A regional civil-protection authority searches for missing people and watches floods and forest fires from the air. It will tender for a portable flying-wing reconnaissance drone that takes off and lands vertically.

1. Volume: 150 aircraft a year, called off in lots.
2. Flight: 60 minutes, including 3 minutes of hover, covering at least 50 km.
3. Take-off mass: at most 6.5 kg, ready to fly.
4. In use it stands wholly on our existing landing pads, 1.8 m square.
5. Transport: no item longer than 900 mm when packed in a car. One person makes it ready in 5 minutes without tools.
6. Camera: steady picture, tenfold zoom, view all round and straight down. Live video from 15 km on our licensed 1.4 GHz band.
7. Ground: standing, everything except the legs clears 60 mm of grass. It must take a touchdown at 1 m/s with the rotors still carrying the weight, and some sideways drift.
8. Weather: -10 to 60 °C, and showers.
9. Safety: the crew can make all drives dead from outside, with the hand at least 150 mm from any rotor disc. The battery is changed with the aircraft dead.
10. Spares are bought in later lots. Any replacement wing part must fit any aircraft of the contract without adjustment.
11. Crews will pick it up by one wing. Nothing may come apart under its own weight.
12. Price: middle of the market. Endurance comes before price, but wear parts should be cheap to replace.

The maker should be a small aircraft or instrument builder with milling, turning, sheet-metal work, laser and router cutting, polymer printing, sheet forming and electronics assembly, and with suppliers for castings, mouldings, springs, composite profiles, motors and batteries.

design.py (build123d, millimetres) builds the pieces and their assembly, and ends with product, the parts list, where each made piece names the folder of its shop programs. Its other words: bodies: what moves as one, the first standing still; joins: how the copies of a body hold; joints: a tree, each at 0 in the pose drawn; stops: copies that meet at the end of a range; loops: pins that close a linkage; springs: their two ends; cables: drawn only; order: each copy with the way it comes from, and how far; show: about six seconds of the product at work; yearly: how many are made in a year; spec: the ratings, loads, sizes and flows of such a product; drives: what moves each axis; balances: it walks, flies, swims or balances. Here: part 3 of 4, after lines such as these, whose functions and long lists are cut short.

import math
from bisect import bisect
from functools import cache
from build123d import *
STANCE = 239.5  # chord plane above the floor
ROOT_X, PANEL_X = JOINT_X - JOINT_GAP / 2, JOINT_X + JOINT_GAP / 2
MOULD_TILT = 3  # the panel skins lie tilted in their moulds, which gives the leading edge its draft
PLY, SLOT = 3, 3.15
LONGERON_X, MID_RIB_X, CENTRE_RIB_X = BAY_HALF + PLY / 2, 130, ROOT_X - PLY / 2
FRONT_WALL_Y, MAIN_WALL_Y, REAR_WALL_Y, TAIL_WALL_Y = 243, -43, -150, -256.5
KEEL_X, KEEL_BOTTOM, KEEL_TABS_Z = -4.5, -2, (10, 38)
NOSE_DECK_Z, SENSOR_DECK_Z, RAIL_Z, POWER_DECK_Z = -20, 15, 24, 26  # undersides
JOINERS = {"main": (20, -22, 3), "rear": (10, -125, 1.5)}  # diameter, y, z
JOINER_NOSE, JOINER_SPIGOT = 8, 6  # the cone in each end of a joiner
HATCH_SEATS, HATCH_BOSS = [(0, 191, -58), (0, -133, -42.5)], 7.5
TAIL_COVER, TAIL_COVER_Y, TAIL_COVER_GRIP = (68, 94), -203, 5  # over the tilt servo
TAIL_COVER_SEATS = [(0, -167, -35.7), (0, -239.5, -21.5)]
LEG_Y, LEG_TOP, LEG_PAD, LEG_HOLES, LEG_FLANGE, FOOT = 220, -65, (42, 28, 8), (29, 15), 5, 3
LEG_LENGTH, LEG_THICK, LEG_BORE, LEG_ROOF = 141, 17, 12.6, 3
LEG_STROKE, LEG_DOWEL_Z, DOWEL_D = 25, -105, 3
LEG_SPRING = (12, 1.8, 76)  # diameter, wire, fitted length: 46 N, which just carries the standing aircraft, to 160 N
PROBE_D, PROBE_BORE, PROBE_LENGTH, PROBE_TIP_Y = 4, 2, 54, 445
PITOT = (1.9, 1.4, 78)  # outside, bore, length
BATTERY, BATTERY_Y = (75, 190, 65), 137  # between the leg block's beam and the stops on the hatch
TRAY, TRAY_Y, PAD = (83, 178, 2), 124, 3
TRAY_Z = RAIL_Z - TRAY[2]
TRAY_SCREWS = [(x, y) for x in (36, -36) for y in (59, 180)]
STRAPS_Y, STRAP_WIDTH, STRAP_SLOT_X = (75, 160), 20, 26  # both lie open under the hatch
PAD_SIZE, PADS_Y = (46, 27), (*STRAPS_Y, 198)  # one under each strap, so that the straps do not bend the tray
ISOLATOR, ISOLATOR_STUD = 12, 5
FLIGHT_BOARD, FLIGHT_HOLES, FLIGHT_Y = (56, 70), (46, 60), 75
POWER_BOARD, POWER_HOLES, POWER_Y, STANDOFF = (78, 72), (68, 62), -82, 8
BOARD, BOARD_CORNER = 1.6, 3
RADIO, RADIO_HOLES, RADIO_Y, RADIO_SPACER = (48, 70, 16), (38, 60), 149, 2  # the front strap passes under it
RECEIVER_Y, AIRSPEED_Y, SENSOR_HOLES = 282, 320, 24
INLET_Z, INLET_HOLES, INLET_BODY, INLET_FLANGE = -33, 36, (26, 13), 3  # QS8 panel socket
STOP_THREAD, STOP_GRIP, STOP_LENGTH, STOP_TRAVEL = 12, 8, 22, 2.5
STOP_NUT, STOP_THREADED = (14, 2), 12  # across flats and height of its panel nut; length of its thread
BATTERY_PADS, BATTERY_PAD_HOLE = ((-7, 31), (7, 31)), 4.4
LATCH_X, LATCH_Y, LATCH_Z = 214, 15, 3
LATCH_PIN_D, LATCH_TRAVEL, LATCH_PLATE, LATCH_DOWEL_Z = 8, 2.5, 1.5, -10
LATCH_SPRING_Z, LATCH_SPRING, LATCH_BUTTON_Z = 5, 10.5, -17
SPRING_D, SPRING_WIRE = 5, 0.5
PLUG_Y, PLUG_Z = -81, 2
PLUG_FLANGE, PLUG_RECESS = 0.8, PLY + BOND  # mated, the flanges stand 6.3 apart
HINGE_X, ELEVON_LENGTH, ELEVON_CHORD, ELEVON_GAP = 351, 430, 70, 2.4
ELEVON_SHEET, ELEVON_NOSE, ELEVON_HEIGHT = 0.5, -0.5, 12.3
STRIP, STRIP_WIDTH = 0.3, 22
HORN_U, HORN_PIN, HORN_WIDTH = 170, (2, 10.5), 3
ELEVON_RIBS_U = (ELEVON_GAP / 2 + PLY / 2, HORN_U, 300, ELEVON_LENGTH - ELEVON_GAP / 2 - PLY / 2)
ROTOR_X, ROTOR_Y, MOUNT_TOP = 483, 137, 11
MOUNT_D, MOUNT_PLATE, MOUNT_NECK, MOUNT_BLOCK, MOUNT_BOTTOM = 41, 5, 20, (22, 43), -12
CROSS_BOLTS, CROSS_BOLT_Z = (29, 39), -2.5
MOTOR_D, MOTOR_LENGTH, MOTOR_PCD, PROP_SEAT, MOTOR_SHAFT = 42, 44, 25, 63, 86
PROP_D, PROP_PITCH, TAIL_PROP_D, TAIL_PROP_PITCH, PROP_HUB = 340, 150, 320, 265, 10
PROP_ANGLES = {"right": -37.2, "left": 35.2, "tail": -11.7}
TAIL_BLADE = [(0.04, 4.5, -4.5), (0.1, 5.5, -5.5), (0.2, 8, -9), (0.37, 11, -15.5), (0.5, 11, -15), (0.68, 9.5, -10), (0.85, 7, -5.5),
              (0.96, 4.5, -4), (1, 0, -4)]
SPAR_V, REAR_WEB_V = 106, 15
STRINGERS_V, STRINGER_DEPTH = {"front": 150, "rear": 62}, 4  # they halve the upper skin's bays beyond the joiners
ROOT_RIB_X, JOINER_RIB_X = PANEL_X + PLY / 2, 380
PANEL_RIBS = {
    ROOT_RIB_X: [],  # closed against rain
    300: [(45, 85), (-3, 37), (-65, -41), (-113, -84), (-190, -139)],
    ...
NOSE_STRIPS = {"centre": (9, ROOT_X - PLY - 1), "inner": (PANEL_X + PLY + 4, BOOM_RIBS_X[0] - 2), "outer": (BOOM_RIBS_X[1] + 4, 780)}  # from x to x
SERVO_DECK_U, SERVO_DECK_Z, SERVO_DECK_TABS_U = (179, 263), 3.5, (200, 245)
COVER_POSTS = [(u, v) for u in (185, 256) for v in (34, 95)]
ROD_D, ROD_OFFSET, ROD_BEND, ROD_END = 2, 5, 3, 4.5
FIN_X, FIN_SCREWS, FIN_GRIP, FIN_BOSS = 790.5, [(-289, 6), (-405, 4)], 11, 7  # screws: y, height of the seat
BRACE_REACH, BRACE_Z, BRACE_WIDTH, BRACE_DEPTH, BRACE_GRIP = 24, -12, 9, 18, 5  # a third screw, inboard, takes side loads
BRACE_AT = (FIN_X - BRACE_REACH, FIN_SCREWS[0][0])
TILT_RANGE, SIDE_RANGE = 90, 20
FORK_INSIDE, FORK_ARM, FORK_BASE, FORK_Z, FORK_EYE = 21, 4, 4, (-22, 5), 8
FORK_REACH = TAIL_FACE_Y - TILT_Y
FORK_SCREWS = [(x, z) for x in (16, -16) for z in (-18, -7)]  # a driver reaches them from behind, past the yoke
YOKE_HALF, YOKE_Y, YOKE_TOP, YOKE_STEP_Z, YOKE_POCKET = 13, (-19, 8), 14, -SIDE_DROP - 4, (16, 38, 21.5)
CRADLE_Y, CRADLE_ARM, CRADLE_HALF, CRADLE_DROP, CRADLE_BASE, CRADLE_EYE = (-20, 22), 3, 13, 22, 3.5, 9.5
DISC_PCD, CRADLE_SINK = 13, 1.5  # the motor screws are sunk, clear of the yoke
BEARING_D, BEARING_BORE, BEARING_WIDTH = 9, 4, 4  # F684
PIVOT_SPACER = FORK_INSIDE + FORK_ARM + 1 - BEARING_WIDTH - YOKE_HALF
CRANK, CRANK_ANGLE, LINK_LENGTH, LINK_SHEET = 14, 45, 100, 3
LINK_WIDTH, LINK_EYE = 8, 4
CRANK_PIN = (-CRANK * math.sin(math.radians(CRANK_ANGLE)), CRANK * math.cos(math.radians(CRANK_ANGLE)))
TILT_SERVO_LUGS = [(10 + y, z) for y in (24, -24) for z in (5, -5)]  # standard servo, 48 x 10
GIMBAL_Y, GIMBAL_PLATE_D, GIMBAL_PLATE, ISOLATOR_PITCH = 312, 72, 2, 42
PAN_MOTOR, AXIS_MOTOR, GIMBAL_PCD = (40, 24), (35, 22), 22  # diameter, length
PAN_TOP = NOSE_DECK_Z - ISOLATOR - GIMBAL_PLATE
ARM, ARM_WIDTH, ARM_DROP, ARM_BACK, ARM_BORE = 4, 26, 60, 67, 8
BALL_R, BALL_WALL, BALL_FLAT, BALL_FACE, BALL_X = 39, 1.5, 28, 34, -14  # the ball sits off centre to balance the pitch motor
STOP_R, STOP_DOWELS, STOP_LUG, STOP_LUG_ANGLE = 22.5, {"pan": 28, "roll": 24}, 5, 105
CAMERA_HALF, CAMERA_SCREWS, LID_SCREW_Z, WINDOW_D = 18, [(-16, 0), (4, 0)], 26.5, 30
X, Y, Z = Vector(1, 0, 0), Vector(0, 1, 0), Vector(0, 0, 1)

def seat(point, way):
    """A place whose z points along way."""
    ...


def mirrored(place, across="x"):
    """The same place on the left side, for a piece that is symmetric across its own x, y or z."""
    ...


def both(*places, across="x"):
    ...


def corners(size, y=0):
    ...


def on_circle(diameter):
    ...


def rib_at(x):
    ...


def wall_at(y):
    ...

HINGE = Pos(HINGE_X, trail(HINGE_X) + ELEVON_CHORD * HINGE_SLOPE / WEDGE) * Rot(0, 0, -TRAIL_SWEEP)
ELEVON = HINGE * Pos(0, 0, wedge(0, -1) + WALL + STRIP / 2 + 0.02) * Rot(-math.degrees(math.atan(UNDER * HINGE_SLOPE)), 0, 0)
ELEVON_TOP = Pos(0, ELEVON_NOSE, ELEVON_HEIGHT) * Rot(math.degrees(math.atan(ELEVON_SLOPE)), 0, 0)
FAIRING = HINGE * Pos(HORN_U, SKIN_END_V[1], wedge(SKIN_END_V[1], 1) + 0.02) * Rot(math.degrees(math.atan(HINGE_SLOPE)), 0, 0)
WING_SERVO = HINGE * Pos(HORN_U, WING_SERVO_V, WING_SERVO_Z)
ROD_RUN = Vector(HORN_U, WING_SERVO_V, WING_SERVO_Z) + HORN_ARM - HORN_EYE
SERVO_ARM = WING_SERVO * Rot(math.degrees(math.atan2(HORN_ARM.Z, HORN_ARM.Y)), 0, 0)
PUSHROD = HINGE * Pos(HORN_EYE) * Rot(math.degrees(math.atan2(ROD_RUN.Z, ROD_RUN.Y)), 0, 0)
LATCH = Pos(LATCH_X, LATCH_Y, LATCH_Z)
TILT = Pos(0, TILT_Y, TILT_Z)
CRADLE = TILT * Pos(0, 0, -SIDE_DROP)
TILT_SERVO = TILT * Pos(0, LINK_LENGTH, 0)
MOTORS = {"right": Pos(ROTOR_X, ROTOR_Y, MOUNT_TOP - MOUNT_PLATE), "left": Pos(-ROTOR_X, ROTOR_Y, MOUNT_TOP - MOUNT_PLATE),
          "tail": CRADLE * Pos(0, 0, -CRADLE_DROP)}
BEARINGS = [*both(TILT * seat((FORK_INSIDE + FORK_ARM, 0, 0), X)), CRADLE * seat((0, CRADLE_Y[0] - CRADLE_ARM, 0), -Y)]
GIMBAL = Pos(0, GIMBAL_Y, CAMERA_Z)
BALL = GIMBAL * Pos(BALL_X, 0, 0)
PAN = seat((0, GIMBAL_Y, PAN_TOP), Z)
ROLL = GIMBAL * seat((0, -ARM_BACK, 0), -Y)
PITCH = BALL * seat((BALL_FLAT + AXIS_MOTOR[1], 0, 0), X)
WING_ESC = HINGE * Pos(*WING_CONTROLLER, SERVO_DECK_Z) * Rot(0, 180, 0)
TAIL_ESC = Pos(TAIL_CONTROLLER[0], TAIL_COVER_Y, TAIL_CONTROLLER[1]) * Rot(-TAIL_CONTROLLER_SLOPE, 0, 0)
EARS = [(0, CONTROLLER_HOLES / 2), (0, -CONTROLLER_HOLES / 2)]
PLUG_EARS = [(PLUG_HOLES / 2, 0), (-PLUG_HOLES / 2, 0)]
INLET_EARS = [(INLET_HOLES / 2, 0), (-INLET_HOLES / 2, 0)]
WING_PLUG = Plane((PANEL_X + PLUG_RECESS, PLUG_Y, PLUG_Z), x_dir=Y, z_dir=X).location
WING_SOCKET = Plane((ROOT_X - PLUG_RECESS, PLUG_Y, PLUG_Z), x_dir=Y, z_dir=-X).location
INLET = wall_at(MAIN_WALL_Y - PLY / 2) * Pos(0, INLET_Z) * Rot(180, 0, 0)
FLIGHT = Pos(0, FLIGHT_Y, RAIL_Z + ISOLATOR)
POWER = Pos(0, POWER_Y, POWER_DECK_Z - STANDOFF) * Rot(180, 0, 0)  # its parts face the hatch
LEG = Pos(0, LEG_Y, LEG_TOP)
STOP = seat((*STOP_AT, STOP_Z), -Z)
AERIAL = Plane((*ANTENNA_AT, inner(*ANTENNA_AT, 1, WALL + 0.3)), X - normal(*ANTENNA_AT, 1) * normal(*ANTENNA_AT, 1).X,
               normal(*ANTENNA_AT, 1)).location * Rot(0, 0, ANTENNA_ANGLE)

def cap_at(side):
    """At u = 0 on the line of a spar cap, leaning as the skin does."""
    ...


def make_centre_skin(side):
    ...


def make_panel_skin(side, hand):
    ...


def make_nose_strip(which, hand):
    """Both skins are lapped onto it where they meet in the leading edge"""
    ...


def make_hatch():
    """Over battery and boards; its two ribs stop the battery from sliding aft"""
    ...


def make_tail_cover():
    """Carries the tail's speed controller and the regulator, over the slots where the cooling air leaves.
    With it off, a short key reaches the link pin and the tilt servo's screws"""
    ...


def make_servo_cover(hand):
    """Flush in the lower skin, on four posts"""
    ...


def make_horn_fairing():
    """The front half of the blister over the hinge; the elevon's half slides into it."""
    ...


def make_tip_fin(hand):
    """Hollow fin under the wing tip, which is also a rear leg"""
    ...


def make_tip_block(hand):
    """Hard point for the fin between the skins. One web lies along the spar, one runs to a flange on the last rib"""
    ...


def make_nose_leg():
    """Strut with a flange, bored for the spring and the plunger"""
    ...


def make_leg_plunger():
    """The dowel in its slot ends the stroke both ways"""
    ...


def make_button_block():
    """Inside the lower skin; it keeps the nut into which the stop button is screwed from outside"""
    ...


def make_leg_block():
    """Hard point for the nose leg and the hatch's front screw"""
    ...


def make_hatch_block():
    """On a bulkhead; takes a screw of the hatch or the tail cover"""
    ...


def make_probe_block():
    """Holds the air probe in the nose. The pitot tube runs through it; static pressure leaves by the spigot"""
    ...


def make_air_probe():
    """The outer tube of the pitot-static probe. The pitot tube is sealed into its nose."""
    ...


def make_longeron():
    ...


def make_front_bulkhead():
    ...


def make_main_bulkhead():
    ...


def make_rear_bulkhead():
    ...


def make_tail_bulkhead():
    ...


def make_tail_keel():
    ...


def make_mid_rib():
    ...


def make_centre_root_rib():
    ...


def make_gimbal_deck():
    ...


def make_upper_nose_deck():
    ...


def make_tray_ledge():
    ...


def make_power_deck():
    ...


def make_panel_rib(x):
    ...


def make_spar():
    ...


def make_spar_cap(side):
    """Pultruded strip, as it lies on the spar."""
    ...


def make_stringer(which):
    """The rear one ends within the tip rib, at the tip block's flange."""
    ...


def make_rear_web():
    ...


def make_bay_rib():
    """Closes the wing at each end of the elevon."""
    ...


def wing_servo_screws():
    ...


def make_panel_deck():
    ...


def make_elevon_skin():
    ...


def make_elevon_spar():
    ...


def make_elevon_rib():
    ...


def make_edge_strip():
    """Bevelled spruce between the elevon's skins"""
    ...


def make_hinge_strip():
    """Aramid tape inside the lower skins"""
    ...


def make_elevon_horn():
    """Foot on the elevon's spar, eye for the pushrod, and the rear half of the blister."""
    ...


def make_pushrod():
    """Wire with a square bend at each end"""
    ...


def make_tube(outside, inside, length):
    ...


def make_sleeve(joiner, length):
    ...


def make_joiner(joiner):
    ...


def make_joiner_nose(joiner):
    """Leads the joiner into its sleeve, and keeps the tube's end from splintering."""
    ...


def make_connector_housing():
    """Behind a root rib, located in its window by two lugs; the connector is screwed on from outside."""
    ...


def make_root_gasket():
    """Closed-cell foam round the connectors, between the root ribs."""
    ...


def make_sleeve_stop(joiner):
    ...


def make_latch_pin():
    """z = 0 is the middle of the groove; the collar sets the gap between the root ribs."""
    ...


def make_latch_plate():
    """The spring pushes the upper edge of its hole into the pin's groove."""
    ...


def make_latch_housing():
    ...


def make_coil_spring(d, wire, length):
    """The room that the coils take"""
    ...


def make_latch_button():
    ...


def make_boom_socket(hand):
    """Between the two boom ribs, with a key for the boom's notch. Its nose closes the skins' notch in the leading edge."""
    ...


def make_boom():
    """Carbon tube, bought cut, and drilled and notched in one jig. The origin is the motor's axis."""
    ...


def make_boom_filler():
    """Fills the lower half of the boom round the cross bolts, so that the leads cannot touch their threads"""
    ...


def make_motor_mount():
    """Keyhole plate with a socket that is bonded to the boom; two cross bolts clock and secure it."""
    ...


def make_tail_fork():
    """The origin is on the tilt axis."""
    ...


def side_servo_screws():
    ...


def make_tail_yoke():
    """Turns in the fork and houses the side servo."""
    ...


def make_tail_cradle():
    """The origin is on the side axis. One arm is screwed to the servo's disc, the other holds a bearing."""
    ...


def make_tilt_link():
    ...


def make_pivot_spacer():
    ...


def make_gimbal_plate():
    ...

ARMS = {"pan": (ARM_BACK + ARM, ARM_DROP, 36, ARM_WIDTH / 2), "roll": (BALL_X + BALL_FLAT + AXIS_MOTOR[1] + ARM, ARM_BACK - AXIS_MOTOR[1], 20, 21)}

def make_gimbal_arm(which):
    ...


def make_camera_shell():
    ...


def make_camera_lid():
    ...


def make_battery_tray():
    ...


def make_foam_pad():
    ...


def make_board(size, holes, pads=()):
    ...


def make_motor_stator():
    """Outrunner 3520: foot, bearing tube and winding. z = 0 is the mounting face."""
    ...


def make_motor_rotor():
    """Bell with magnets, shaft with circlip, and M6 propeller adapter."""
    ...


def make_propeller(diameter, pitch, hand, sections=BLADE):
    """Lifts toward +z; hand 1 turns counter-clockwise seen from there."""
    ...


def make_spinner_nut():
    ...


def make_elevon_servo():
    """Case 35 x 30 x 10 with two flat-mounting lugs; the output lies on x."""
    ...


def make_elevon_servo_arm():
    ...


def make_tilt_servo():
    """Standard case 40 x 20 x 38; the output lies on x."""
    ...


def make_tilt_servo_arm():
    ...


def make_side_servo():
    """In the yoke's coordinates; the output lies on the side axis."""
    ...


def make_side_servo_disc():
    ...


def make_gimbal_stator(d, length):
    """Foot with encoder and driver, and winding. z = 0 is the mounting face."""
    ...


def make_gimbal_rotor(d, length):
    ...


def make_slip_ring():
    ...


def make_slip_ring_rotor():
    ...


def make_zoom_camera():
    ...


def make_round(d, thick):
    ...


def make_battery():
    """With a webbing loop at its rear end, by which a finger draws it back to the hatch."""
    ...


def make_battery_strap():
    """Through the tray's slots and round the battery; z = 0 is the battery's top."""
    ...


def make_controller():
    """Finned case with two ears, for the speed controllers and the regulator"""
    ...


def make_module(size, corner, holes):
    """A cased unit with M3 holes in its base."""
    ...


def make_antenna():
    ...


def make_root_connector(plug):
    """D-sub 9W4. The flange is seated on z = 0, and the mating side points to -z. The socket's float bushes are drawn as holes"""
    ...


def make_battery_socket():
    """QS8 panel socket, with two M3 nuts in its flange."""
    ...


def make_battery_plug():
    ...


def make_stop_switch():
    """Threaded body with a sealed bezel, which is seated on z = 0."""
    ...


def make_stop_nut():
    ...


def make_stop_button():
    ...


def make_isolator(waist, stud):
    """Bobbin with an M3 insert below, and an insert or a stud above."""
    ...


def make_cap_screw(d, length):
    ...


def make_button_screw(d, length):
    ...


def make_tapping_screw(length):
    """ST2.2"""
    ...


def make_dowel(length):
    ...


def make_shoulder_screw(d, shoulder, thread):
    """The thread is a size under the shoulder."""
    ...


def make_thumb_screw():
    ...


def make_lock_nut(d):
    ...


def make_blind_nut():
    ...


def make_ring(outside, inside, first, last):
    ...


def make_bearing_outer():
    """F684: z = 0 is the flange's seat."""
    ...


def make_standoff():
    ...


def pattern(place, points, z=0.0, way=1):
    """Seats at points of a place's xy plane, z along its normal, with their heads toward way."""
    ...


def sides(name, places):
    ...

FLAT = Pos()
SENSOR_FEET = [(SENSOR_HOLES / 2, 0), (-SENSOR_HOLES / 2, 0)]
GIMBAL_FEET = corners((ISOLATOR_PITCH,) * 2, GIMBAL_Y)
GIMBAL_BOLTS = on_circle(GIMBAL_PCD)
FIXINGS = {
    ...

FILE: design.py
    "Insert": {
        "leg": pattern(LEG, corners(LEG_HOLES), 0, -1) + [seat(HATCH_SEATS[0], -Z)],
        "hatch": [seat(point, -Z) for point in (HATCH_SEATS[1], *TAIL_COVER_SEATS)],
        "tail cover": [place for unit in both(TAIL_ESC) for place in pattern(unit, EARS)],
        **sides("fin", [Pos(FIN_X, y, top - FIN_GRIP) for y, top in FIN_SCREWS]),
        **sides("brace", pattern(FLAT, [BRACE_AT], BRACE_Z, -1)),
    },
    "Screw M3x6": {
        "tail cover": [place for unit in both(TAIL_ESC) for place in pattern(unit, EARS, 2)],
        "keel": pattern(TILT_SERVO * rib_at(KEEL_X), TILT_SERVO_LUGS, PLY / 2 + 2),
        "inlet": pattern(INLET, INLET_EARS, PLY),
        "sensors": [place for y in (RECEIVER_Y, AIRSPEED_Y) for place in pattern(Pos(0, y), SENSOR_FEET, SENSOR_DECK_Z, -1)],
        "gimbal": pattern(FLAT, GIMBAL_FEET, PAN_TOP, -1),
        "under tray": pattern(FLAT, corners(FLIGHT_HOLES, FLIGHT_Y), TRAY_Z, -1),
        "flight board": pattern(FLIGHT, corners(FLIGHT_HOLES), BOARD),
        "tray": pattern(FLAT, TRAY_SCREWS, TRAY_Z, -1),
        "power board": pattern(POWER, corners(POWER_HOLES), BOARD),
        **sides("controller", pattern(WING_ESC, EARS, 2)),
    },
    "Screw M3x8": {"fork": pattern(TILT * wall_at(FORK_REACH), FORK_SCREWS, FORK_BASE),
                   "tail motor": pattern(MOTORS["tail"], on_circle(MOTOR_PCD), CRADLE_BASE - CRADLE_SINK),
                   "radio": pattern(FLAT, corners(RADIO_HOLES, RADIO_Y), TRAY_Z, -1)},
    "Screw M3x10": {
        "leg": pattern(LEG, corners(LEG_HOLES), -LEG_FLANGE, -1),
        **sides("servo", pattern(HINGE, wing_servo_screws(), SERVO_DECK_Z - 6, -1)),
        **sides("cover", pattern(HINGE, COVER_POSTS, SERVO_DECK_Z - 6, -1)),
        **sides("brace", pattern(FLAT, [BRACE_AT], BRACE_Z - BRACE_GRIP, -1)),
        "tail cover": [seat((x, y, z - TAIL_COVER_GRIP), -Z) for x, y, z in TAIL_COVER_SEATS],
    },
    "Screw M2.5x6": {
        "disc": pattern(CRADLE * wall_at(CRADLE_Y[1]), on_circle(DISC_PCD), -CRADLE_ARM, -1),
        "pan stator": pattern(PAN, GIMBAL_BOLTS, GIMBAL_PLATE),
        "pitch rotor": pattern(PITCH, GIMBAL_BOLTS, -AXIS_MOTOR[1] - 2.5, -1),
    },
    "Screw M2.5x8": {
        "side servo": pattern(TILT * wall_at(YOKE_Y[1]), side_servo_screws(), -2, -1),
        "pan rotor": pattern(PAN, GIMBAL_BOLTS, -PAN_MOTOR[1] - ARM, -1),
        "roll stator": pattern(ROLL, GIMBAL_BOLTS, ARM),
        "roll rotor": pattern(ROLL, GIMBAL_BOLTS, -AXIS_MOTOR[1] - ARM, -1),
        "pitch stator": pattern(PITCH, GIMBAL_BOLTS, ARM),
        "camera": pattern(BALL * rib_at(-CAMERA_HALF), CAMERA_SCREWS, -4, -1),
    },
    "Lid screw": {"lid": pattern(BALL * rib_at(-CAMERA_HALF), [(0, LID_SCREW_Z), (0, -LID_SCREW_Z)], -4, -1)},
    "Connector screw": {**sides("socket", pattern(WING_SOCKET, PLUG_EARS, -PLUG_FLANGE, -1)),
                        **sides("plug", pattern(WING_PLUG, PLUG_EARS, -PLUG_FLANGE, -1))},
    "Motor screw": sides("motor", pattern(MOTORS["right"], on_circle(MOTOR_PCD), MOUNT_PLATE - 3)),
    "Fin screw": sides("fin", [Pos(FIN_X, y, top) for y, top in FIN_SCREWS]),
    "Cross bolt": sides("mount", [seat((ROTOR_X - MOUNT_NECK / 2, ROTOR_Y - y, CROSS_BOLT_Z), -X) for y in CROSS_BOLTS]),
    "Cross bolt nut": sides("mount", [seat((ROTOR_X + MOUNT_NECK / 2, ROTOR_Y - y, CROSS_BOLT_Z), X) for y in CROSS_BOLTS]),
    "Thumb screw": {"hatch": [seat((x, y, z - HATCH_BOSS), -Z) for x, y, z in HATCH_SEATS]},
    "Stand-off": {"power deck": pattern(FLAT, corners(POWER_HOLES, POWER_Y), POWER_DECK_Z, -1)},
}
STAND = Pos(0, 0, STANCE)


def copies(piece, places):
    return [STAND * place * piece for place in places]


def fixings(kind, piece):
    return copies(piece, [place for places in FIXINGS[kind].values() for place in places])


def joiner_at(joiner, x=0):
    return seat((x, *JOINERS[joiner][1:]), X)


def deck_at(z):
    return Pos(0, 0, z + PLY / 2)


if __name__ == "__main__":
    sleeve_end = JOINER_RIB_X + JOINER_NOSE + PLY + 0.5
    rotors = {name: place * Rot(0, 0, PROP_ANGLES[name]) for name, place in MOTORS.items()}
    hub = Pos(0, 0, -PROP_SEAT - PROP_HUB / 2)
    elevon_middle = ELEVON * Pos(ELEVON_LENGTH / 2, 0)
    link_pin = seat((YOKE_HALF + LINK_SHEET + 0.2, *CRANK_PIN), X)
    rib_x = list(PANEL_RIBS)
    assembly = Compound(children=[
        STAND * make_centre_skin(1),  # Centre upper skin-1
        STAND * make_centre_skin(-1),  # Centre lower skin-1
        STAND * Rot(-MOULD_TILT, 0, 0) * make_panel_skin(1, 1),  # Right wing upper skin-1
        STAND * Rot(MOULD_TILT, 0, 0) * make_panel_skin(-1, 1),  # Right wing lower skin-1
        STAND * Rot(-MOULD_TILT, 0, 0) * make_panel_skin(1, -1),  # Left wing upper skin-1
        STAND * Rot(MOULD_TILT, 0, 0) * make_panel_skin(-1, -1),  # Left wing lower skin-1
        STAND * make_hatch(),  # Hatch-1
        STAND * make_tail_cover(),  # Tail cover-1
        STAND * HINGE * make_servo_cover(1),  # Right servo cover-1
        STAND * mirrored(HINGE) * make_servo_cover(-1),  # Left servo cover-1
        STAND * Pos(FIN_X, 0) * make_tip_fin(1),  # Right tip fin-1
        STAND * Pos(-FIN_X, 0) * make_tip_fin(-1),  # Left tip fin-1
        STAND * make_tip_block(1),  # Right tip block-1
        STAND * make_tip_block(-1),  # Left tip block-1
        *copies(make_horn_fairing(), both(FAIRING)),  # Horn fairing
        STAND * make_nose_strip("centre", 1),  # Right centre nose strip-1
        STAND * make_nose_strip("centre", -1),  # Left centre nose strip-1
        STAND * make_nose_strip("inner", 1),  # Right inner nose strip-1
        STAND * make_nose_strip("inner", -1),  # Left inner nose strip-1
        STAND * make_nose_strip("outer", 1),  # Right outer nose strip-1
        STAND * make_nose_strip("outer", -1),  # Left outer nose strip-1
        STAND * LEG * make_nose_leg(),  # Nose leg-1
        STAND * LEG * make_leg_plunger(),  # Leg plunger-1
        STAND * LEG * Pos(0, 0, -LEG_ROOF - LEG_SPRING[2]) * make_coil_spring(*LEG_SPRING),  # Leg spring-1
        STAND * LEG * seat((-8, 0, LEG_DOWEL_Z), X) * make_dowel(16),  # Leg dowel-1
        Pos(0, LEG_Y, FOOT) * make_round(10, FOOT),  # Rubber foot-1
        STAND * make_leg_block(),  # Leg block-1
        *copies(make_hatch_block(), [Pos(HATCH_SEATS[1]), Pos(TAIL_COVER_SEATS[0]) * Rot(0, 0, 180), Pos(TAIL_COVER_SEATS[1])]),  # Hatch block
        STAND * make_probe_block(),  # Probe block-1
        STAND * Pos(0, PROBE_TIP_Y) * Rot(-90, 0, 0) * make_air_probe(),  # Air probe-1
        STAND * seat((0, PROBE_TIP_Y - PITOT[2] / 2, 0), Y) * make_tube(*PITOT),  # Pitot tube-1
        STAND * make_button_block(),  # Button block-1
        STAND * STOP * make_stop_nut(),  # Stop nut-1
        STAND * STOP * make_stop_switch(),  # Stop switch-1
        STAND * STOP * make_stop_button(),  # Stop button-1

        *copies(make_longeron(), both(rib_at(LONGERON_X), across="z")),  # Longeron
        STAND * wall_at(FRONT_WALL_Y) * make_front_bulkhead(),  # Front bulkhead-1
        STAND * wall_at(MAIN_WALL_Y) * make_main_bulkhead(),  # Main bulkhead-1
        STAND * wall_at(REAR_WALL_Y) * make_rear_bulkhead(),  # Rear bulkhead-1
        STAND * wall_at(TAIL_WALL_Y) * make_tail_bulkhead(),  # Tail bulkhead-1
        STAND * rib_at(KEEL_X) * make_tail_keel(),  # Tail keel-1
        *copies(make_mid_rib(), both(rib_at(MID_RIB_X), across="z")),  # Mid rib
        *copies(make_centre_root_rib(), both(rib_at(CENTRE_RIB_X), across="z")),  # Centre root rib
        STAND * deck_at(NOSE_DECK_Z) * make_gimbal_deck(),  # Gimbal deck-1
        STAND * deck_at(SENSOR_DECK_Z) * make_upper_nose_deck(),  # Upper nose deck-1
        STAND * deck_at(POWER_DECK_Z) * make_power_deck(),  # Power deck-1
        *copies(make_tray_ledge(), both(deck_at(RAIL_Z), across="z")),  # Tray ledge

        STAND * joiner_at("main") * make_joiner("main"),  # Main joiner-1
        STAND * joiner_at("rear") * make_joiner("rear"),  # Rear joiner-1
        *copies(make_joiner_nose("main"), both(joiner_at("main", JOINER_RIB_X))),  # Main joiner nose
        *copies(make_joiner_nose("rear"), both(joiner_at("rear", JOINER_RIB_X))),  # Rear joiner nose
        STAND * joiner_at("main") * make_sleeve("main", 2 * ROOT_X),  # Main centre sleeve-1
        STAND * joiner_at("rear") * make_sleeve("rear", 2 * ROOT_X),  # Rear centre sleeve-1
        *copies(make_sleeve("main", sleeve_end - PANEL_X), both(joiner_at("main", (sleeve_end + PANEL_X) / 2))),  # Main panel sleeve
        *copies(make_sleeve("rear", sleeve_end - PANEL_X), both(joiner_at("rear", (sleeve_end + PANEL_X) / 2))),  # Rear panel sleeve
        *copies(make_sleeve_stop("main"), both(joiner_at("main", sleeve_end - PLY / 2))),  # Main sleeve stop
        *copies(make_sleeve_stop("rear"), both(joiner_at("rear", sleeve_end - PLY / 2))),  # Rear sleeve stop
        *copies(make_latch_housing(), both(LATCH)),  # Latch housing
        *copies(make_latch_plate(), both(LATCH * rib_at(0))),  # Latch plate
        *copies(make_coil_spring(SPRING_D, SPRING_WIRE, LATCH_SPRING), both(LATCH * Pos(0, 0, LATCH_SPRING_Z))),  # Latch spring
        *copies(make_latch_button(), both(LATCH * Pos(0, 0, LATCH_BUTTON_Z) * Rot(0, 0, 90))),  # Latch button
        *copies(make_round(2, -8), both(LATCH * seat((-4, 0, LATCH_DOWEL_Z), X))),  # Latch dowel
        *copies(make_latch_pin(), both(LATCH * rib_at(0))),  # Latch pin
        *copies(make_ring(9, 4.3, 0, 0.8), both(seat((PANEL_X + PLY, LATCH_Y, LATCH_Z), X))),  # Latch washer
        *copies(make_lock_nut(4), both(seat((PANEL_X + PLY + 0.8, LATCH_Y, LATCH_Z), X))),  # Latch nut
        *copies(make_connector_housing(), both(WING_SOCKET, WING_PLUG)),  # Connector housing
        *copies(make_root_gasket(), both(rib_at(ROOT_X) * Pos(PLUG_Y, PLUG_Z))),  # Root gasket
        *copies(make_root_connector(False), both(WING_SOCKET)),  # Root socket
        *copies(make_root_connector(True), both(WING_PLUG)),  # Root plug

        *copies(make_panel_rib(rib_x[0]), both(rib_at(rib_x[0]), across="z")),  # Panel root rib
        *copies(make_panel_rib(rib_x[1]), both(rib_at(rib_x[1]), across="z")),  # Inner rib
        *copies(make_panel_rib(rib_x[2]), both(rib_at(rib_x[2]), across="z")),  # Joiner rib
        *copies(make_panel_rib(rib_x[3]), both(rib_at(rib_x[3]), across="z")),  # Inner boom rib
        *copies(make_panel_rib(rib_x[4]), both(rib_at(rib_x[4]), across="z")),  # Outer boom rib
        *copies(make_panel_rib(rib_x[5]), both(rib_at(rib_x[5]), across="z")),  # Outer rib
        *copies(make_panel_rib(rib_x[6]), both(rib_at(rib_x[6]), across="z")),  # Tip rib
        *copies(make_spar(), both(HINGE * wall_at(SPAR_V), across="z")),  # Spar
        *copies(make_spar_cap(1), both(cap_at(1), across="z")),  # Upper spar cap
        *copies(make_spar_cap(-1), both(cap_at(-1), across="z")),  # Lower spar cap
        *copies(make_stringer("front"), both(HINGE * wall_at(STRINGERS_V["front"]), across="z")),  # Front stringer
        *copies(make_stringer("rear"), both(HINGE * wall_at(STRINGERS_V["rear"]), across="z")),  # Rear stringer
        *copies(make_rear_web(), both(HINGE * wall_at(REAR_WEB_V), across="z")),  # Rear web
        *copies(make_bay_rib(), both(*(HINGE * rib_at(u) for u in (-(ELEVON_GAP + PLY) / 2, ELEVON_LENGTH + (ELEVON_GAP + PLY) / 2)), across="z")),  # Bay rib
        *copies(make_panel_deck(), both(HINGE * deck_at(SERVO_DECK_Z), across="z")),  # Panel deck

        *copies(make_elevon_skin(), both(elevon_middle * ELEVON_TOP, elevon_middle * Pos(0, ELEVON_NOSE, -STRIP / 2))),  # Elevon skin
        *copies(make_elevon_spar(), both(elevon_middle * wall_at(ELEVON_NOSE - PLY / 2))),  # Elevon spar
        *copies(make_elevon_rib(), both(*(ELEVON * rib_at(u) for u in ELEVON_RIBS_U), across="z")),  # Elevon rib
        *copies(make_edge_strip(), both(elevon_middle)),  # Trailing strip
        *copies(make_hinge_strip(), both(elevon_middle)),  # Hinge strip
        *copies(make_elevon_horn(), both(ELEVON * Pos(HORN_U, 0))),  # Elevon horn
        *copies(make_pushrod(), both(PUSHROD, across="z")),  # Pushrod
        *copies(make_ring(4.4, ROD_D, 0, 0.8), both(*(PUSHROD * seat((HORN_WIDTH / 2 + 0.2, y, 0), X) for y in (0, ROD_RUN.length)))),  # Rod keeper
        *copies(make_elevon_servo(), both(WING_SERVO, across="z")),  # Elevon servo
        *copies(make_elevon_servo_arm(), both(SERVO_ARM, across="z")),  # Elevon servo arm

        STAND * Pos(ROTOR_X, 0) * make_boom_socket(1),  # Right boom socket-1
        STAND * Pos(-ROTOR_X, 0) * make_boom_socket(-1),  # Left boom socket-1
        *copies(make_boom(), both(Pos(ROTOR_X, ROTOR_Y))),  # Boom
        *copies(make_boom_filler(), both(Pos(ROTOR_X, ROTOR_Y))),  # Boom filler
        *copies(make_motor_mount(), both(Pos(ROTOR_X, ROTOR_Y))),  # Motor mount
        *copies(make_motor_stator(), MOTORS.values()),  # Motor stator
        *copies(make_motor_rotor(), rotors.values()),  # Motor rotor
        STAND * rotors["right"] * hub * make_propeller(PROP_D, PROP_PITCH, -1),  # Right propeller-1
        STAND * rotors["left"] * hub * make_propeller(PROP_D, PROP_PITCH, 1),  # Left propeller-1
        STAND * rotors["tail"] * hub * make_propeller(TAIL_PROP_D, TAIL_PROP_PITCH, -1, TAIL_BLADE),  # Tail propeller-1
        *copies(make_ring(12, 6.4, 0, 1.6), [place * seat((0, 0, -PROP_SEAT - PROP_HUB), -Z) for place in rotors.values()]),  # Shaft washer
        *copies(make_spinner_nut(), [place * seat((0, 0, -PROP_SEAT - PROP_HUB - 1.6), -Z) for place in rotors.values()]),  # Spinner nut
        *copies(make_controller(), [*both(WING_ESC), TAIL_ESC]),  # Speed controller

        STAND * TILT * make_tail_fork(),  # Tail fork-1
        STAND * TILT * make_tail_yoke(),  # Tail yoke-1
        STAND * CRADLE * make_tail_cradle(),  # Tail cradle-1
        *copies(make_bearing_outer(), BEARINGS),  # Bearing outer ring
        *copies(make_ring(6, BEARING_BORE, 1, 1 - BEARING_WIDTH), BEARINGS),  # Bearing inner ring
        *copies(make_pivot_spacer(), both(TILT * rib_at(YOKE_HALF + PIVOT_SPACER / 2))),  # Pivot spacer
        *copies(make_shoulder_screw(4, 12, 5.5), [place * Pos(0, 0, 1) for place in BEARINGS[:2]]),  # Tilt pivot
        STAND * BEARINGS[2] * Pos(0, 0, 1) * make_shoulder_screw(4, 5, 4.5),  # Side pivot-1
        STAND * TILT_SERVO * make_tilt_servo(),  # Tilt servo-1
        STAND * TILT_SERVO * make_tilt_servo_arm(),  # Tilt servo arm-1
        STAND * TILT * rib_at(YOKE_HALF + 0.1) * Pos(CRANK_PIN[0] + LINK_LENGTH / 2, CRANK_PIN[1]) * make_tilt_link(),  # Tilt link-1
        *copies(make_shoulder_screw(LINK_EYE, LINK_SHEET + 0.2, 4), [place * link_pin for place in (TILT, TILT_SERVO)]),  # Link pin
        STAND * TILT * make_side_servo(),  # Side servo-1
        STAND * CRADLE * make_side_servo_disc(),  # Side servo disc-1

        *copies(make_isolator(8, True), pattern(FLAT, GIMBAL_FEET, NOSE_DECK_Z - ISOLATOR)),  # Isolator
        STAND * PAN * make_gimbal_plate(),  # Gimbal plate-1
        STAND * PAN * make_gimbal_stator(*PAN_MOTOR),  # Pan stator-1
        STAND * PAN * make_gimbal_rotor(*PAN_MOTOR),  # Pan rotor-1
        STAND * PAN * make_slip_ring(),  # Slip ring-1
        STAND * PAN * make_slip_ring_rotor(),  # Slip ring core-1
        STAND * GIMBAL * Plane((0, 0, 0), -Y, -X).location * make_gimbal_arm("pan"),  # Pan arm-1
        STAND * GIMBAL * Rot(180, 0, 0) * make_gimbal_arm("roll"),  # Roll arm-1
        STAND * GIMBAL * seat((0, -ARMS["pan"][0], STOP_R), Y) * make_dowel(STOP_DOWELS["pan"]),  # Roll stop-1
        STAND * GIMBAL * seat((ARMS["roll"][0], -STOP_R, 0), -X) * make_dowel(STOP_DOWELS["roll"]),  # Pitch stop-1
        *copies(make_gimbal_stator(*AXIS_MOTOR), [ROLL, PITCH]),  # Gimbal stator
        *copies(make_gimbal_rotor(*AXIS_MOTOR), [ROLL, PITCH]),  # Gimbal rotor
        STAND * BALL * make_camera_shell(),  # Camera shell-1
        STAND * BALL * make_camera_lid(),  # Camera lid-1
        STAND * BALL * make_zoom_camera(),  # Zoom camera-1
        STAND * BALL * seat((0, BALL_FACE, 0), Y) * make_round(WINDOW_D, 2),  # Camera window-1

        STAND * Pos(0, 0, TRAY_Z) * make_battery_tray(),  # Battery tray-1
        *copies(make_foam_pad(), [Pos(0, y, TRAY_Z - PAD) for y in PADS_Y]),  # Foam pad
        *copies(make_battery_strap(), [Pos(0, y, TRAY_Z - PAD) for y in STRAPS_Y]),  # Strap
        STAND * Pos(0, BATTERY_Y, TRAY_Z - PAD - BATTERY[2] / 2) * make_battery(),  # Battery-1
        STAND * INLET * make_battery_socket(),  # QS8 socket-1
        STAND * INLET * make_battery_plug(),  # QS8 plug-1
        *copies(make_isolator(5, False), pattern(FLIGHT, corners(FLIGHT_HOLES), -ISOLATOR)),  # Board damper
        STAND * FLIGHT * make_board(FLIGHT_BOARD, FLIGHT_HOLES),  # Flight board-1
        STAND * POWER * make_board(POWER_BOARD, POWER_HOLES, BATTERY_PADS),  # Power board-1
        STAND * mirrored(TAIL_ESC) * make_controller(),  # Regulator-1
        *copies(make_ring(6, 3.2, 0, RADIO_SPACER), pattern(FLAT, corners(RADIO_HOLES, RADIO_Y), RAIL_Z)),  # Radio spacer
        STAND * Pos(0, RADIO_Y, RAIL_Z + RADIO_SPACER) * make_module(RADIO, 3, corners(RADIO_HOLES)),  # Video radio-1
        STAND * Pos(0, RECEIVER_Y, SENSOR_DECK_Z + PLY) * make_module((42, 42, 14), 14, SENSOR_FEET),  # Satellite receiver-1
        STAND * Pos(0, AIRSPEED_Y, SENSOR_DECK_Z + PLY) * make_module((32, 16, 10), 2, SENSOR_FEET),  # Airspeed sensor-1
        *copies(make_antenna(), both(AERIAL)),  # Antenna

        *fixings("Blind nut", make_blind_nut()),  # Blind nut
        *fixings("Insert", make_ring(4, 3, 0, -6)),  # Insert
        *fixings("Screw M3x6", make_button_screw(3, 6)),  # Screw M3x6
        *fixings("Screw M3x8", make_button_screw(3, 8)),  # Screw M3x8
        *fixings("Screw M3x10", make_button_screw(3, 10)),  # Screw M3x10
        *fixings("Screw M2.5x6", make_button_screw(2.5, 6)),  # Screw M2.5x6
        *fixings("Screw M2.5x8", make_button_screw(2.5, 8)),  # Screw M2.5x8
        *fixings("Lid screw", make_tapping_screw(9.5)),  # Lid screw
        *fixings("Connector screw", make_tapping_screw(6.5)),  # Connector screw
        *fixings("Motor screw", make_cap_screw(3, 8)),  # Motor screw
        *fixings("Fin screw", make_cap_screw(3, 16)),  # Fin screw
        *fixings("Cross bolt", make_button_screw(3, 25)),  # Cross bolt
        *fixings("Cross bolt nut", make_lock_nut(3)),  # Cross bolt nut
        *fixings("Thumb screw", make_thumb_screw()),  # Thumb screw
        *fixings("Stand-off", make_standoff()),  # Stand-off
    ])


# ======== The product

def numbered(piece, *numbers):
    return [f"{piece}-{n}" for n in numbers]


def one(*pieces, n=1):
    return [f"{piece}-{n}" for piece in pieces]


def fixed(kind, name):
    """The copies of one set of fastenings."""
    sets = list(FIXINGS[kind])
    before = sum(len(FIXINGS[kind][other]) for other in sets[: sets.index(name)])
    return numbered(kind, *range(before + 1, before + 1 + len(FIXINGS[kind][name])))


def at(place, *point):
    return [round(v, 4) for v in (STAND * place * Pos(*point)).position]


def way(place, direction):
    return (place * Pos(direction)).position - place.position


def put(names, direction=None, travel=60):
    step = {"put": [names] if isinstance(names, str) else names}
    return step | {"from": list(direction), "travel": travel} if direction else step


def drive_in(kind, name, travel=25):
    return put(fixed(kind, name), way(FIXINGS[kind][name][0], Z), travel)


def group(name, *steps):
    return {"group": name, "steps": list(steps)}


def joined(how, base, *others):
    return [[other, base, how] for other in others]


def made(material, finish, *names, **more):
    return {name: {"folder": name.lower().replace(" ", "_"), "material": material, "finish": finish, **more} for name in names}


def bought(name, finish, grams=None, **more):
    return {"bought": name, "finish": finish, **({"grams": grams} if grams else {}), **more}


def tapped(d, points, depth, place=FLAT, z=0.0, male=False):
    pitch = {2.5: 0.45, 3: 0.5, 4: 0.7, 6: 1, STOP_THREAD: 1}[d]
    return [{"male": male, "d": d, "pitch": pitch, "from": list((place * Pos(a, b, z)).position), "to": list((place * Pos(a, b, z + depth)).position)}
            for a, b in points]


def hinge(name, on, moves, place, axis, *point, **more):
    return {"name": name, "type": "hinge", "on": on, "moves": moves, "at": at(place, *point), "axis": list(way(place, axis)), **more}


def cable(d, colour, *stretches):
    """Each stretch is a body and the points on it."""
    points = [(body, Vector(point)) for body, *rest in stretches for point in rest]
    legs = [(b - a).normalized() for (_, a), (_, b) in zip(points, points[1:])]
    ways = [legs[0], *((a + b).normalized() for a, b in zip(legs, legs[1:])), legs[-1]]
    return {"d": d, "finish": f"{colour} rubber", "through": [[body, at(FLAT, p), [round(v, 3) for v in w]] for (body, p), w in zip(points, ways)]}


PAINT, BLACK, CARBON, MIDDLE = "#b4b9c4 paint", "#141416 paint", "#1d1d20 plastic", [(0, 0)]
MOTOR = "brushless outrunner motor 3520, 520 rpm/V, 22.2 V 900 W, ball bearings"
ELEVON_SERVO = "wing servo 10 mm, metal gears, potentiometer, 6 V 0.75 N m"
TILT_SERVO_NAME = "standard servo, metal gears, magnetic encoder, sealed, 6 V 3 N m"
SIDE_SERVO_NAME = "servo 15 mm, steel gears, two ball bearings, potentiometer, 6 V 2.2 N m"
PAN_NAME = "hollow-shaft brushless gimbal motor 3510 with bearings, encoder and driver, 12 V 0.2 N m"
AXIS_NAME = "hollow-shaft brushless gimbal motor 2808 with bearings, encoder and driver, 12 V 0.12 N m"
STOP_NAME = "latching stop button switch M12, two poles, gold contacts 36 V 2 A, IP67"
SLIP_RING, BEARING = "capsule slip ring 12.5 mm, 12 ways 2 A, HD video", "flanged stainless ball bearing F684-2RS 4x9x4"

pieces = {
    **made("ASA", PAINT, *(f"{part} {face} skin" for part in ("Centre", "Right wing", "Left wing") for face in ("upper", "lower"))),
    **made("ASA", PAINT, "Elevon skin"),
    **made("PA12", PAINT, "Hatch", "Tail cover", "Right servo cover", "Left servo cover", "Right tip fin", "Left tip fin",
           "Right tip block", "Left tip block", "Right boom socket", "Left boom socket",
           "Horn fairing", "Elevon horn", "Nose leg", "Leg block", "Button block"),
    **made("PA12", "dark grey plastic", "Hatch block", "Probe block", "Latch housing", "Latch button", "Camera shell", "Camera lid",
           "Leg plunger", "Connector housing", "Main joiner nose", "Rear joiner nose", "Boom filler",
           *(f"{hand} {which} nose strip" for which in NOSE_STRIPS for hand in ("Right", "Left"))),
    **made("plywood", "plywood", "Longeron", "Front bulkhead", "Main bulkhead", "Rear bulkhead", "Tail bulkhead", "Tail keel", "Mid rib",
           "Centre root rib", "Gimbal deck", "Upper nose deck", "Power deck", "Tray ledge"),
    **made("plywood", "plywood", "Panel root rib", "Inner rib", "Joiner rib", "Inner boom rib", "Outer boom rib", "Outer rib", "Tip rib", "Spar",
           "Rear web", "Bay rib", "Panel deck", "Front stringer", "Rear stringer"),
    **made("plywood", "plywood", "Elevon spar", "Elevon rib", "Main sleeve stop", "Rear sleeve stop"),
    **made("spruce", "spruce", "Trailing strip"),
    **made("aluminium 6061-T6", "aluminium", "Motor mount", "Pivot spacer", "Tail fork", "Tail yoke", "Tail cradle", "Tilt link"),
    **made("aluminium 6061-T6", "black anodised", "Gimbal plate", "Pan arm", "Roll arm"),
    **made("stainless steel 304", "stainless steel", "Air probe", "Pitot tube", "Latch plate"),
    **made("stainless spring steel 301", "stainless steel", "Latch spring", "Leg spring", "Pushrod"),
    **made("FR4", "#1f6b3a plastic", "Flight board", "Power board"),
    **made("stainless steel 303", "stainless steel", "Latch pin"),
    **made("fabric", "#c9b458 fabric", "Hinge strip"),  # aramid cloth
    **made("PC", "black plastic", "Battery tray"),
    **made("foam", "black foam", "Foam pad", "Root gasket"),
    "Main joiner": bought("carbon fibre tube 20 x 18 x 760", CARBON, 70, material="carbon fibre"),
    "Rear joiner": bought("carbon fibre tube 10 x 8 x 760", CARBON, 33, material="carbon fibre"),
    "Main centre sleeve": bought("carbon fibre sleeve tube 22 x 20.1 x 442", CARBON, 42, material="carbon fibre"),
    "Rear centre sleeve": bought("carbon fibre sleeve tube 12 x 10.1 x 442", CARBON, 22, material="carbon fibre"),
    "Main panel sleeve": bought("carbon fibre sleeve tube 22 x 20.1 x 169", CARBON, 16, material="carbon fibre"),
    "Rear panel sleeve": bought("carbon fibre sleeve tube 12 x 10.1 x 169", CARBON, 8.5, material="carbon fibre"),
    "Upper spar cap": bought("pultruded carbon fibre strip 10 x 1 x 525", CARBON, 8.1, material="carbon fibre"),
    "Lower spar cap": bought("pultruded carbon fibre strip 10 x 1 x 550", CARBON, 8.5, material="carbon fibre"),
    "Boom": bought("carbon fibre tube 16 x 14 x 240, twill", CARBON, 17, material="carbon fibre"),
    "Motor stator": bought(MOTOR, BLACK, 115, threads=tapped(3, on_circle(MOTOR_PCD), -7)),
    "Motor rotor": bought(MOTOR, BLACK, 80, threads=tapped(6, MIDDLE, PROP_SEAT + 8 - MOTOR_SHAFT, z=-PROP_SEAT - 8, male=True)),
    "Right propeller": bought("propeller 340 x 150 mm, clockwise, carbon-filled nylon", "#55565a plastic", 26),
    "Left propeller": bought("propeller 340 x 150 mm, counter-clockwise, carbon-filled nylon", "#55565a plastic", 26),
    "Tail propeller": bought("propeller 320 x 265 mm, clockwise, carbon-filled nylon", "#44464c plastic", 24),
    "Speed controller": bought("brushless speed controller 6S 60 A with propeller brake and heat sink", BLACK, 38),
    "Regulator": bought("servo supply regulator, 22.2 V to 6 V 10 A", "#27408b plastic", 30),
    "Elevon servo": bought(ELEVON_SERVO, "black plastic", 25),
    "Elevon servo arm": bought(ELEVON_SERVO, "white plastic", 2),
    "Tilt servo": bought(TILT_SERVO_NAME, "black plastic", 60),
    "Tilt servo arm": bought(TILT_SERVO_NAME, "aluminium", 5, threads=tapped(3, [CRANK_PIN], -4, rib_at(YOKE_HALF))),
    "Side servo": bought(SIDE_SERVO_NAME, "black plastic", 41),
    "Side servo disc": bought(SIDE_SERVO_NAME, "aluminium", 4, threads=tapped(2.5, on_circle(DISC_PCD), 3.5, wall_at(CRADLE_Y[1]))),
    "Bearing outer ring": bought(BEARING, "stainless steel", 0.8),
    "Bearing inner ring": bought(BEARING, "stainless steel", 0.4),
    "Pan stator": bought(PAN_NAME, BLACK, 48, threads=tapped(2.5, GIMBAL_BOLTS, -5)),
    "Pan rotor": bought(PAN_NAME, BLACK, 34, threads=tapped(2.5, GIMBAL_BOLTS, 4.8, z=-PAN_MOTOR[1])),
    "Gimbal stator": bought(AXIS_NAME, BLACK, 33, threads=tapped(2.5, GIMBAL_BOLTS, -5)),
    "Gimbal rotor": bought(AXIS_NAME, BLACK, 22, threads=tapped(2.5, GIMBAL_BOLTS, 4.8, z=-AXIS_MOTOR[1])),
    "Slip ring": bought(SLIP_RING, "black plastic", 6),
    "Slip ring core": bought(SLIP_RING, "black plastic", 3),
    "Zoom camera": bought("block camera, 10x optical zoom, 1080p60, with inertial sensor, 12 V 4 W", "black plastic", 95,
                          threads=tapped(2.5, CAMERA_SCREWS, 5, rib_at(-CAMERA_HALF))),
    "Camera window": bought("optical glass window 30 x 2", "clear", 3.5, material="glass"),
    "Battery": bought("lithium battery 6S 22.2 V 15 Ah 333 Wh, 10 C, with 150 A fuse, protection board and thermistor", "#24457a plastic", 1500),
    "QS8 socket": bought("QS8 panel socket, 110 A lasting, 180 A peak", "black plastic", 24, material="PA6",
                         threads=tapped(3, INLET_EARS, -INLET_FLANGE)),
    "QS8 plug": bought("QS8-S anti-spark plug, 110 A lasting, 180 A peak", "black plastic", 22, material="PA6"),
    "Stop switch": bought(STOP_NAME, "stainless steel", 8, threads=tapped(STOP_THREAD, MIDDLE, -STOP_THREADED, male=True)),
    "Stop nut": bought("panel nut M12 x 1", "stainless steel", threads=tapped(STOP_THREAD, MIDDLE, -STOP_NUT[1], z=-STOP_GRIP)),
    "Stop button": bought(STOP_NAME, "#c0281e plastic", 1),
    "Strap": bought("hook-and-loop strap 20 x 350", "black fabric", 6, material="fabric"),
    "Video radio": bought("video and data radio 12 V 8 W, 12 Mbit/s", "aluminium", 80, threads=tapped(3, corners(RADIO_HOLES), 5)),
    "Satellite receiver": bought("GNSS receiver with patch antenna and compass, 5 V 0.3 W", "black plastic", 28, threads=tapped(3, SENSOR_FEET, 5)),
    "Airspeed sensor": bought("differential pressure sensor, I2C, 5 V 0.02 W", "black plastic", 5, threads=tapped(3, SENSOR_FEET, 5)),
    "Antenna": bought("printed dipole antenna 1.4 GHz", "#1f6b3a plastic", 3),
    "Root socket": bought("D-sub 9W4 socket with float bushes, 4 x 40 A and 5 signal contacts", "steel", 16),
    "Root plug": bought("D-sub 9W4 plug, 4 x 40 A and 5 signal contacts", "steel", 16),
    "Isolator": bought("silicone bobbin isolator 10 x 12, 7.5 N/mm, M3 stud and insert", "black rubber", 2,
                       threads=tapped(3, MIDDLE, 5.2) + tapped(3, MIDDLE, ISOLATOR_STUD, z=ISOLATOR, male=True)),
    # The flight board with its plugs, 35 g, swings at 42 Hz on these; the rotors shake at 110 Hz and more
    "Board damper": bought("silicone gel bobbin 10 x 12, 0.6 N/mm, M3 inserts", "#3a6fd0 rubber", 1.5,
                           threads=tapped(3, MIDDLE, 5.2) + tapped(3, MIDDLE, -5.2, z=ISOLATOR)),
    "Radio spacer": bought("nylon spacer 6 x 3.2 x 2", "white plastic", 0.05, material="PA6"),
    "Rubber foot": {"bought": "FOOT 10x3"},
    "Rod keeper": bought("push-on retaining clip for 2 mm rod", "stainless steel", 0.1, material="stainless spring steel 301", flexible=True),
    "Latch dowel": {"bought": "ISO2338 2x8", "finish": "stainless steel"},
    "Leg dowel": bought("ISO2338 3x16", "stainless steel"),
    "Roll stop": bought("ISO2338 3x28", "stainless steel"),
    "Pitch stop": bought("ISO2338 3x24", "stainless steel"),
    "Tilt pivot": bought("stainless shoulder screw 4 x 12 M3, thread lock", "stainless steel", 2, threads=tapped(3, MIDDLE, -5.5, z=-12, male=True)),
    "Side pivot": bought("stainless shoulder screw 4 x 5 M3, thread lock", "stainless steel", 1.2, threads=tapped(3, MIDDLE, -4.5, z=-5, male=True)),
    "Link pin": bought("stainless shoulder screw 4 x 3.2 M3, thread lock", "stainless steel", 1,
                       threads=tapped(3, MIDDLE, -4, z=-LINK_SHEET - 0.2, male=True)),
    "Blind nut": bought("flanged blind nut M3 for plywood", "zinc steel", 0.4, threads=tapped(3, MIDDLE, -3.5, z=0.7)),
    "Thumb screw": bought("knurled thumb screw DIN 653 M3x12 with nylon locking patch", "stainless steel", 2.5,
                          threads=tapped(3, MIDDLE, -12, male=True)),
    "Stand-off": bought("hexagon stand-off M3 x 8, male and female", "aluminium", 0.6,
                        threads=tapped(3, MIDDLE, -5, male=True) + tapped(3, MIDDLE, -6, z=STANDOFF)),
    "Insert": {"bought": "INSERT M3x6"},
    # The machine screws below have a lock nut or a nylon locking patch, as liquid thread lock crazes ASA and PC; the dark
    # fastenings are blackened A2 stainless
    **{f"Screw {size}": bought(f"ISO7380 {size}", "stainless steel") for size in ("M3x6", "M3x8", "M3x10", "M2.5x6", "M2.5x8")},
    "Lid screw": bought("TAPPING 2.2x9.5", "stainless steel"),
    "Connector screw": bought("TAPPING 2.2x6.5", "stainless steel"),
    "Motor screw": bought("ISO4762 M3x8", "blackened steel"),
    "Fin screw": bought("ISO4762 M3x16", "blackened steel"),
    "Cross bolt": bought("ISO7380 M3x25", "blackened steel"),
    "Cross bolt nut": bought("ISO10511 M3", "stainless steel"),
    "Latch washer": bought("ISO7089 M4", "stainless steel"),
    "Latch nut": bought("ISO10511 M4", "stainless steel"),
    "Spinner nut": bought("aluminium spinner nut M6, thread lock", BLACK, 6, threads=tapped(6, MIDDLE, 14)),
    "Shaft washer": bought("ISO7089 M6", "blackened steel"),
}

bodies, joins, joints, loops, drives, stops, springs, cables, order = {"frame": ["Centre upper skin-1"]}, [], [], [], [], [], [], [], []

# ---- Centre section
# All sleeves are bonded on one jig's two ground mandrels, which set their spacing, so that any panel fits any centre section.
# The shells are closed in their moulds and cured at 50 C, which leaves the skins taut on the frames.
CENTRE_STRIPS = one("Right centre nose strip", "Left centre nose strip")
CENTRE_WEBS = [*one("Front bulkhead", "Main bulkhead", "Rear bulkhead", "Tail bulkhead", "Probe block"), *CENTRE_STRIPS,
               *(f"{web}-{n}" for web in ("Longeron", "Mid rib", "Centre root rib") for n in (1, 2))]
joins += [
    *joined("glue", "Centre upper skin-1", *CENTRE_WEBS, "Tail keel-1", *numbered("Antenna", 1, 2)),
    *joined("glue", "Centre lower skin-1", *CENTRE_WEBS, "Centre upper skin-1", "Leg block-1", "Button block-1"),
    *joined("glue", "Button block-1", "Stop nut-1"),
    *joined("glue", "Main bulkhead-1", "Power deck-1"),
    *joined("glue", "Gimbal deck-1", *fixed("Blind nut", "gimbal deck")),
    *joined("glue", "Main joiner-1", *numbered("Main joiner nose", 1, 2)),
    *joined("glue", "Rear joiner-1", *numbered("Rear joiner nose", 1, 2)),
    ["QS8 plug-1", "QS8 socket-1", "press"],  # pushed in by hand and held by its sprung contacts
    *joined("glue", "Rear bulkhead-1", *one("Power deck", "Tail keel"), *numbered("Hatch block", 1, 2)),
    *joined("glue", "Tail bulkhead-1", "Tail keel-1", "Hatch block-3", *fixed("Blind nut", "fork")),
    *joined("glue", "Tail keel-1", *fixed("Blind nut", "keel")),
    *joined("glue", "Power deck-1", *fixed("Blind nut", "power deck")),
    *joined("glue", "Leg block-1", "Front bulkhead-1", *numbered("Longeron", 1, 2)),
    *joined("glue", "Probe block-1", "Air probe-1", "Pitot tube-1"),
    ["Pitot tube-1", "Air probe-1", "glue"],
    ["Leg dowel-1", "Nose leg-1", "glue"],
    ["Rubber foot-1", "Leg plunger-1", "glue"],
    *joined("glue", "Battery tray-1", *numbered("Foam pad", 1, 2, 3)),
    *joined("press", "Leg block-1", *fixed("Insert", "leg")),  # all inserts are knurled and melted in
    *joined("press", "Tail cover-1", *fixed("Insert", "tail cover")),
    *([insert, f"Hatch block-{n}", "press"] for n, insert in enumerate(fixed("Insert", "hatch"), 1)),
    *joined("tie", "Battery-1", *numbered("Strap", 1, 2)),  # drawn tight and closed by hook and loop
    *joined("tie", "Battery tray-1", *numbered("Strap", 1, 2)),
]
for n, hand, out in ((1, "right", X), (2, "left", -X)):
    joins += [
        *joined("glue", f"Longeron-{n}", *one("Front bulkhead", "Main bulkhead", "Rear bulkhead", "Gimbal deck", "Upper nose deck",
                                              "Main centre sleeve", "Rear centre sleeve"), f"Tray ledge-{n}"),
        *joined("glue", f"Tray ledge-{n}", *fixed("Blind nut", f"{hand} rail")),
        *joined("glue", f"Mid rib-{n}", *one("Main bulkhead", "Main centre sleeve", "Rear centre sleeve")),
        *joined("glue", f"Centre root rib-{n}", *one("Main bulkhead", "Main centre sleeve", "Rear centre sleeve"), f"Latch housing-{n}",
                f"Connector housing-{2 * n - 1}", f"Root gasket-{n}"),
        [f"Latch dowel-{n}", f"Latch housing-{n}", "glue"],
        [f"Latch button-{n}", f"Latch plate-{n}", "glue"],
    ]
    order += [
        group(f"{hand} longeron", put(f"Longeron-{n}"), put(f"Tray ledge-{n}", -out), drive_in("Blind nut", f"{hand} rail")),
        group(f"{hand} root", put(f"Centre root rib-{n}"), put(f"Connector housing-{2 * n - 1}", -out),
              put(f"Latch housing-{n}", -out), put(f"Latch spring-{n}", -Z), put(f"Latch plate-{n}", -Z), put(f"Latch dowel-{n}", -out),
              put(f"Latch button-{n}", -Z)),
    ]
order += [
    group("gimbal deck", put("Gimbal deck-1"), drive_in("Blind nut", "gimbal deck")),
    group("sensor deck", put("Upper nose deck-1"), put(one("Satellite receiver", "Airspeed sensor"), Z), drive_in("Screw M3x6", "sensors")),
    group("bay", put("@right longeron"), put("@gimbal deck", -X), put("@sensor deck", -X), put("@left longeron", -X),
          put("Front bulkhead-1", Z, 130)),
    group("keel", put("Tail keel-1"), drive_in("Blind nut", "keel"), put(one("Tilt servo", "Tilt servo arm"), X), drive_in("Screw M3x6", "keel")),
    group("power deck", put("Power deck-1"), drive_in("Blind nut", "power deck"), drive_in("Stand-off", "power deck")),
    group("tail bulkhead", put("Tail bulkhead-1"), drive_in("Blind nut", "fork")),
    group("centre frame", put("Main bulkhead-1"), put("@power deck", -Y), put("Rear bulkhead-1", -Y), put("@keel", -Y), put("@tail bulkhead", -Y),
          put(numbered("Hatch block", 1, 2, 3), -Z), drive_in("Insert", "hatch"),
          put("@bay", -Z, 130), put(numbered("Mid rib", 1, 2), -Z, 100),
          put("@right root", X), put("@left root", -X), put(one("Main centre sleeve", "Rear centre sleeve"), X, 460)),
]

# ---- Tail vectoring unit
bodies |= {
    "tail yoke": [*one("Tail yoke", "Side servo", "Side pivot", "Link pin"), *numbered("Tilt pivot", 1, 2), *numbered("Pivot spacer", 1, 2),
                  *numbered("Bearing inner ring", 1, 2, 3), *fixed("Screw M2.5x8", "side servo")],
    "tail cradle": [*one("Tail cradle", "Side servo disc"), *one("Bearing outer ring", "Motor stator", n=3), *fixed("Screw M2.5x6", "disc"),
                    *fixed("Screw M3x8", "tail motor")],
    "tilt arm": ["Tilt servo arm-1", "Link pin-2"],
    "tilt link": ["Tilt link-1"],
}
joins += [*joined("glue", "Tail fork-1", *numbered("Bearing outer ring", 1, 2)), ["Bearing outer ring-3", "Tail cradle-1", "glue"],
          ["Bearing inner ring-3", "Side pivot-1", "glue"]]
LINK_X = YOKE_HALF + 0.1 + LINK_SHEET / 2
joints += [
    hinge("tail tilt", "frame", "tail yoke", TILT, -X, range=[0, TILT_RANGE]),
    hinge("tail side tilt", "tail yoke", "tail cradle", CRADLE, Y, range=[-SIDE_RANGE, SIDE_RANGE]),
    hinge("tilt servo", "frame", "tilt arm", TILT_SERVO, -X),
    hinge("tilt link", "tail yoke", "tilt link", TILT, -X, LINK_X, *CRANK_PIN),
]
loops.append({"between": ["tilt link", "tilt arm"], "at": at(TILT_SERVO, LINK_X, *CRANK_PIN), "axis": [1, 0, 0]})
drives += [
    {"joint": "tail tilt", "by": one("Tilt servo", "Tilt servo arm"), "rated": 1, "peak": 3, "speed": 300},
    {"joint": "tail side tilt", "by": one("Side servo", "Side servo disc"), "rated": 0.7, "peak": 2.2, "speed": 400},
]
order += [
    group("yoke", put("Tail yoke-1"), put(one("Side servo", "Side servo disc"), Y), drive_in("Screw M2.5x8", "side servo"), put("Tilt link-1", X),
          put("Link pin-1", X)),
    group("tail motor", put("Tail cradle-1"), put(one("Motor stator", "Motor rotor", n=3), -Z), drive_in("Screw M3x8", "tail motor"), put("@yoke", Z),
          drive_in("Screw M2.5x6", "disc"), put(one("Bearing outer ring", "Bearing inner ring", n=3), -Y), put("Side pivot-1", -Y)),
    group("tail unit", put("Tail fork-1"), put("@tail motor", -Y, 120),
          put("Pivot spacer-1", X), put(one("Bearing outer ring", "Bearing inner ring"), X), put("Tilt pivot-1", X),
          put("Pivot spacer-2", -X), put(one("Bearing outer ring", "Bearing inner ring", n=2), -X), put("Tilt pivot-2", -X)),
    group("frame and tail", put("@centre frame"), put("@tail unit", -Y, 120), drive_in("Screw M3x8", "fork", 12), put("Link pin-2", X)),
    put("Centre upper skin-1"), put([*CENTRE_STRIPS, *numbered("Antenna", 1, 2)], -Z), put("@frame and tail", -Z, 100),
    put(one("Probe block", "Leg block"), -Z), drive_in("Insert", "leg"), put("Air probe-1", Y), put("Pitot tube-1", Y, 80),
    group("belly", put("Centre lower skin-1"), put("Button block-1", Z), put("Stop nut-1", Z)), put("@belly", -Z, 100),
    put(one("Stop switch", "Stop button"), -Z),
    group("tail cover", put("Tail cover-1"), drive_in("Insert", "tail cover"), put(["Speed controller-3", "Regulator-1"], Z),
          drive_in("Screw M3x6", "tail cover")),
    put("@tail cover", -Z, 30), drive_in("Screw M3x10", "tail cover", 20),
    *(step for n, hand, out in ((1, "right", X), (2, "left", -X))
      for step in (put(f"Root socket-{n}", out), drive_in("Connector screw", f"{hand} socket"), put(f"Root gasket-{n}", out))),
]
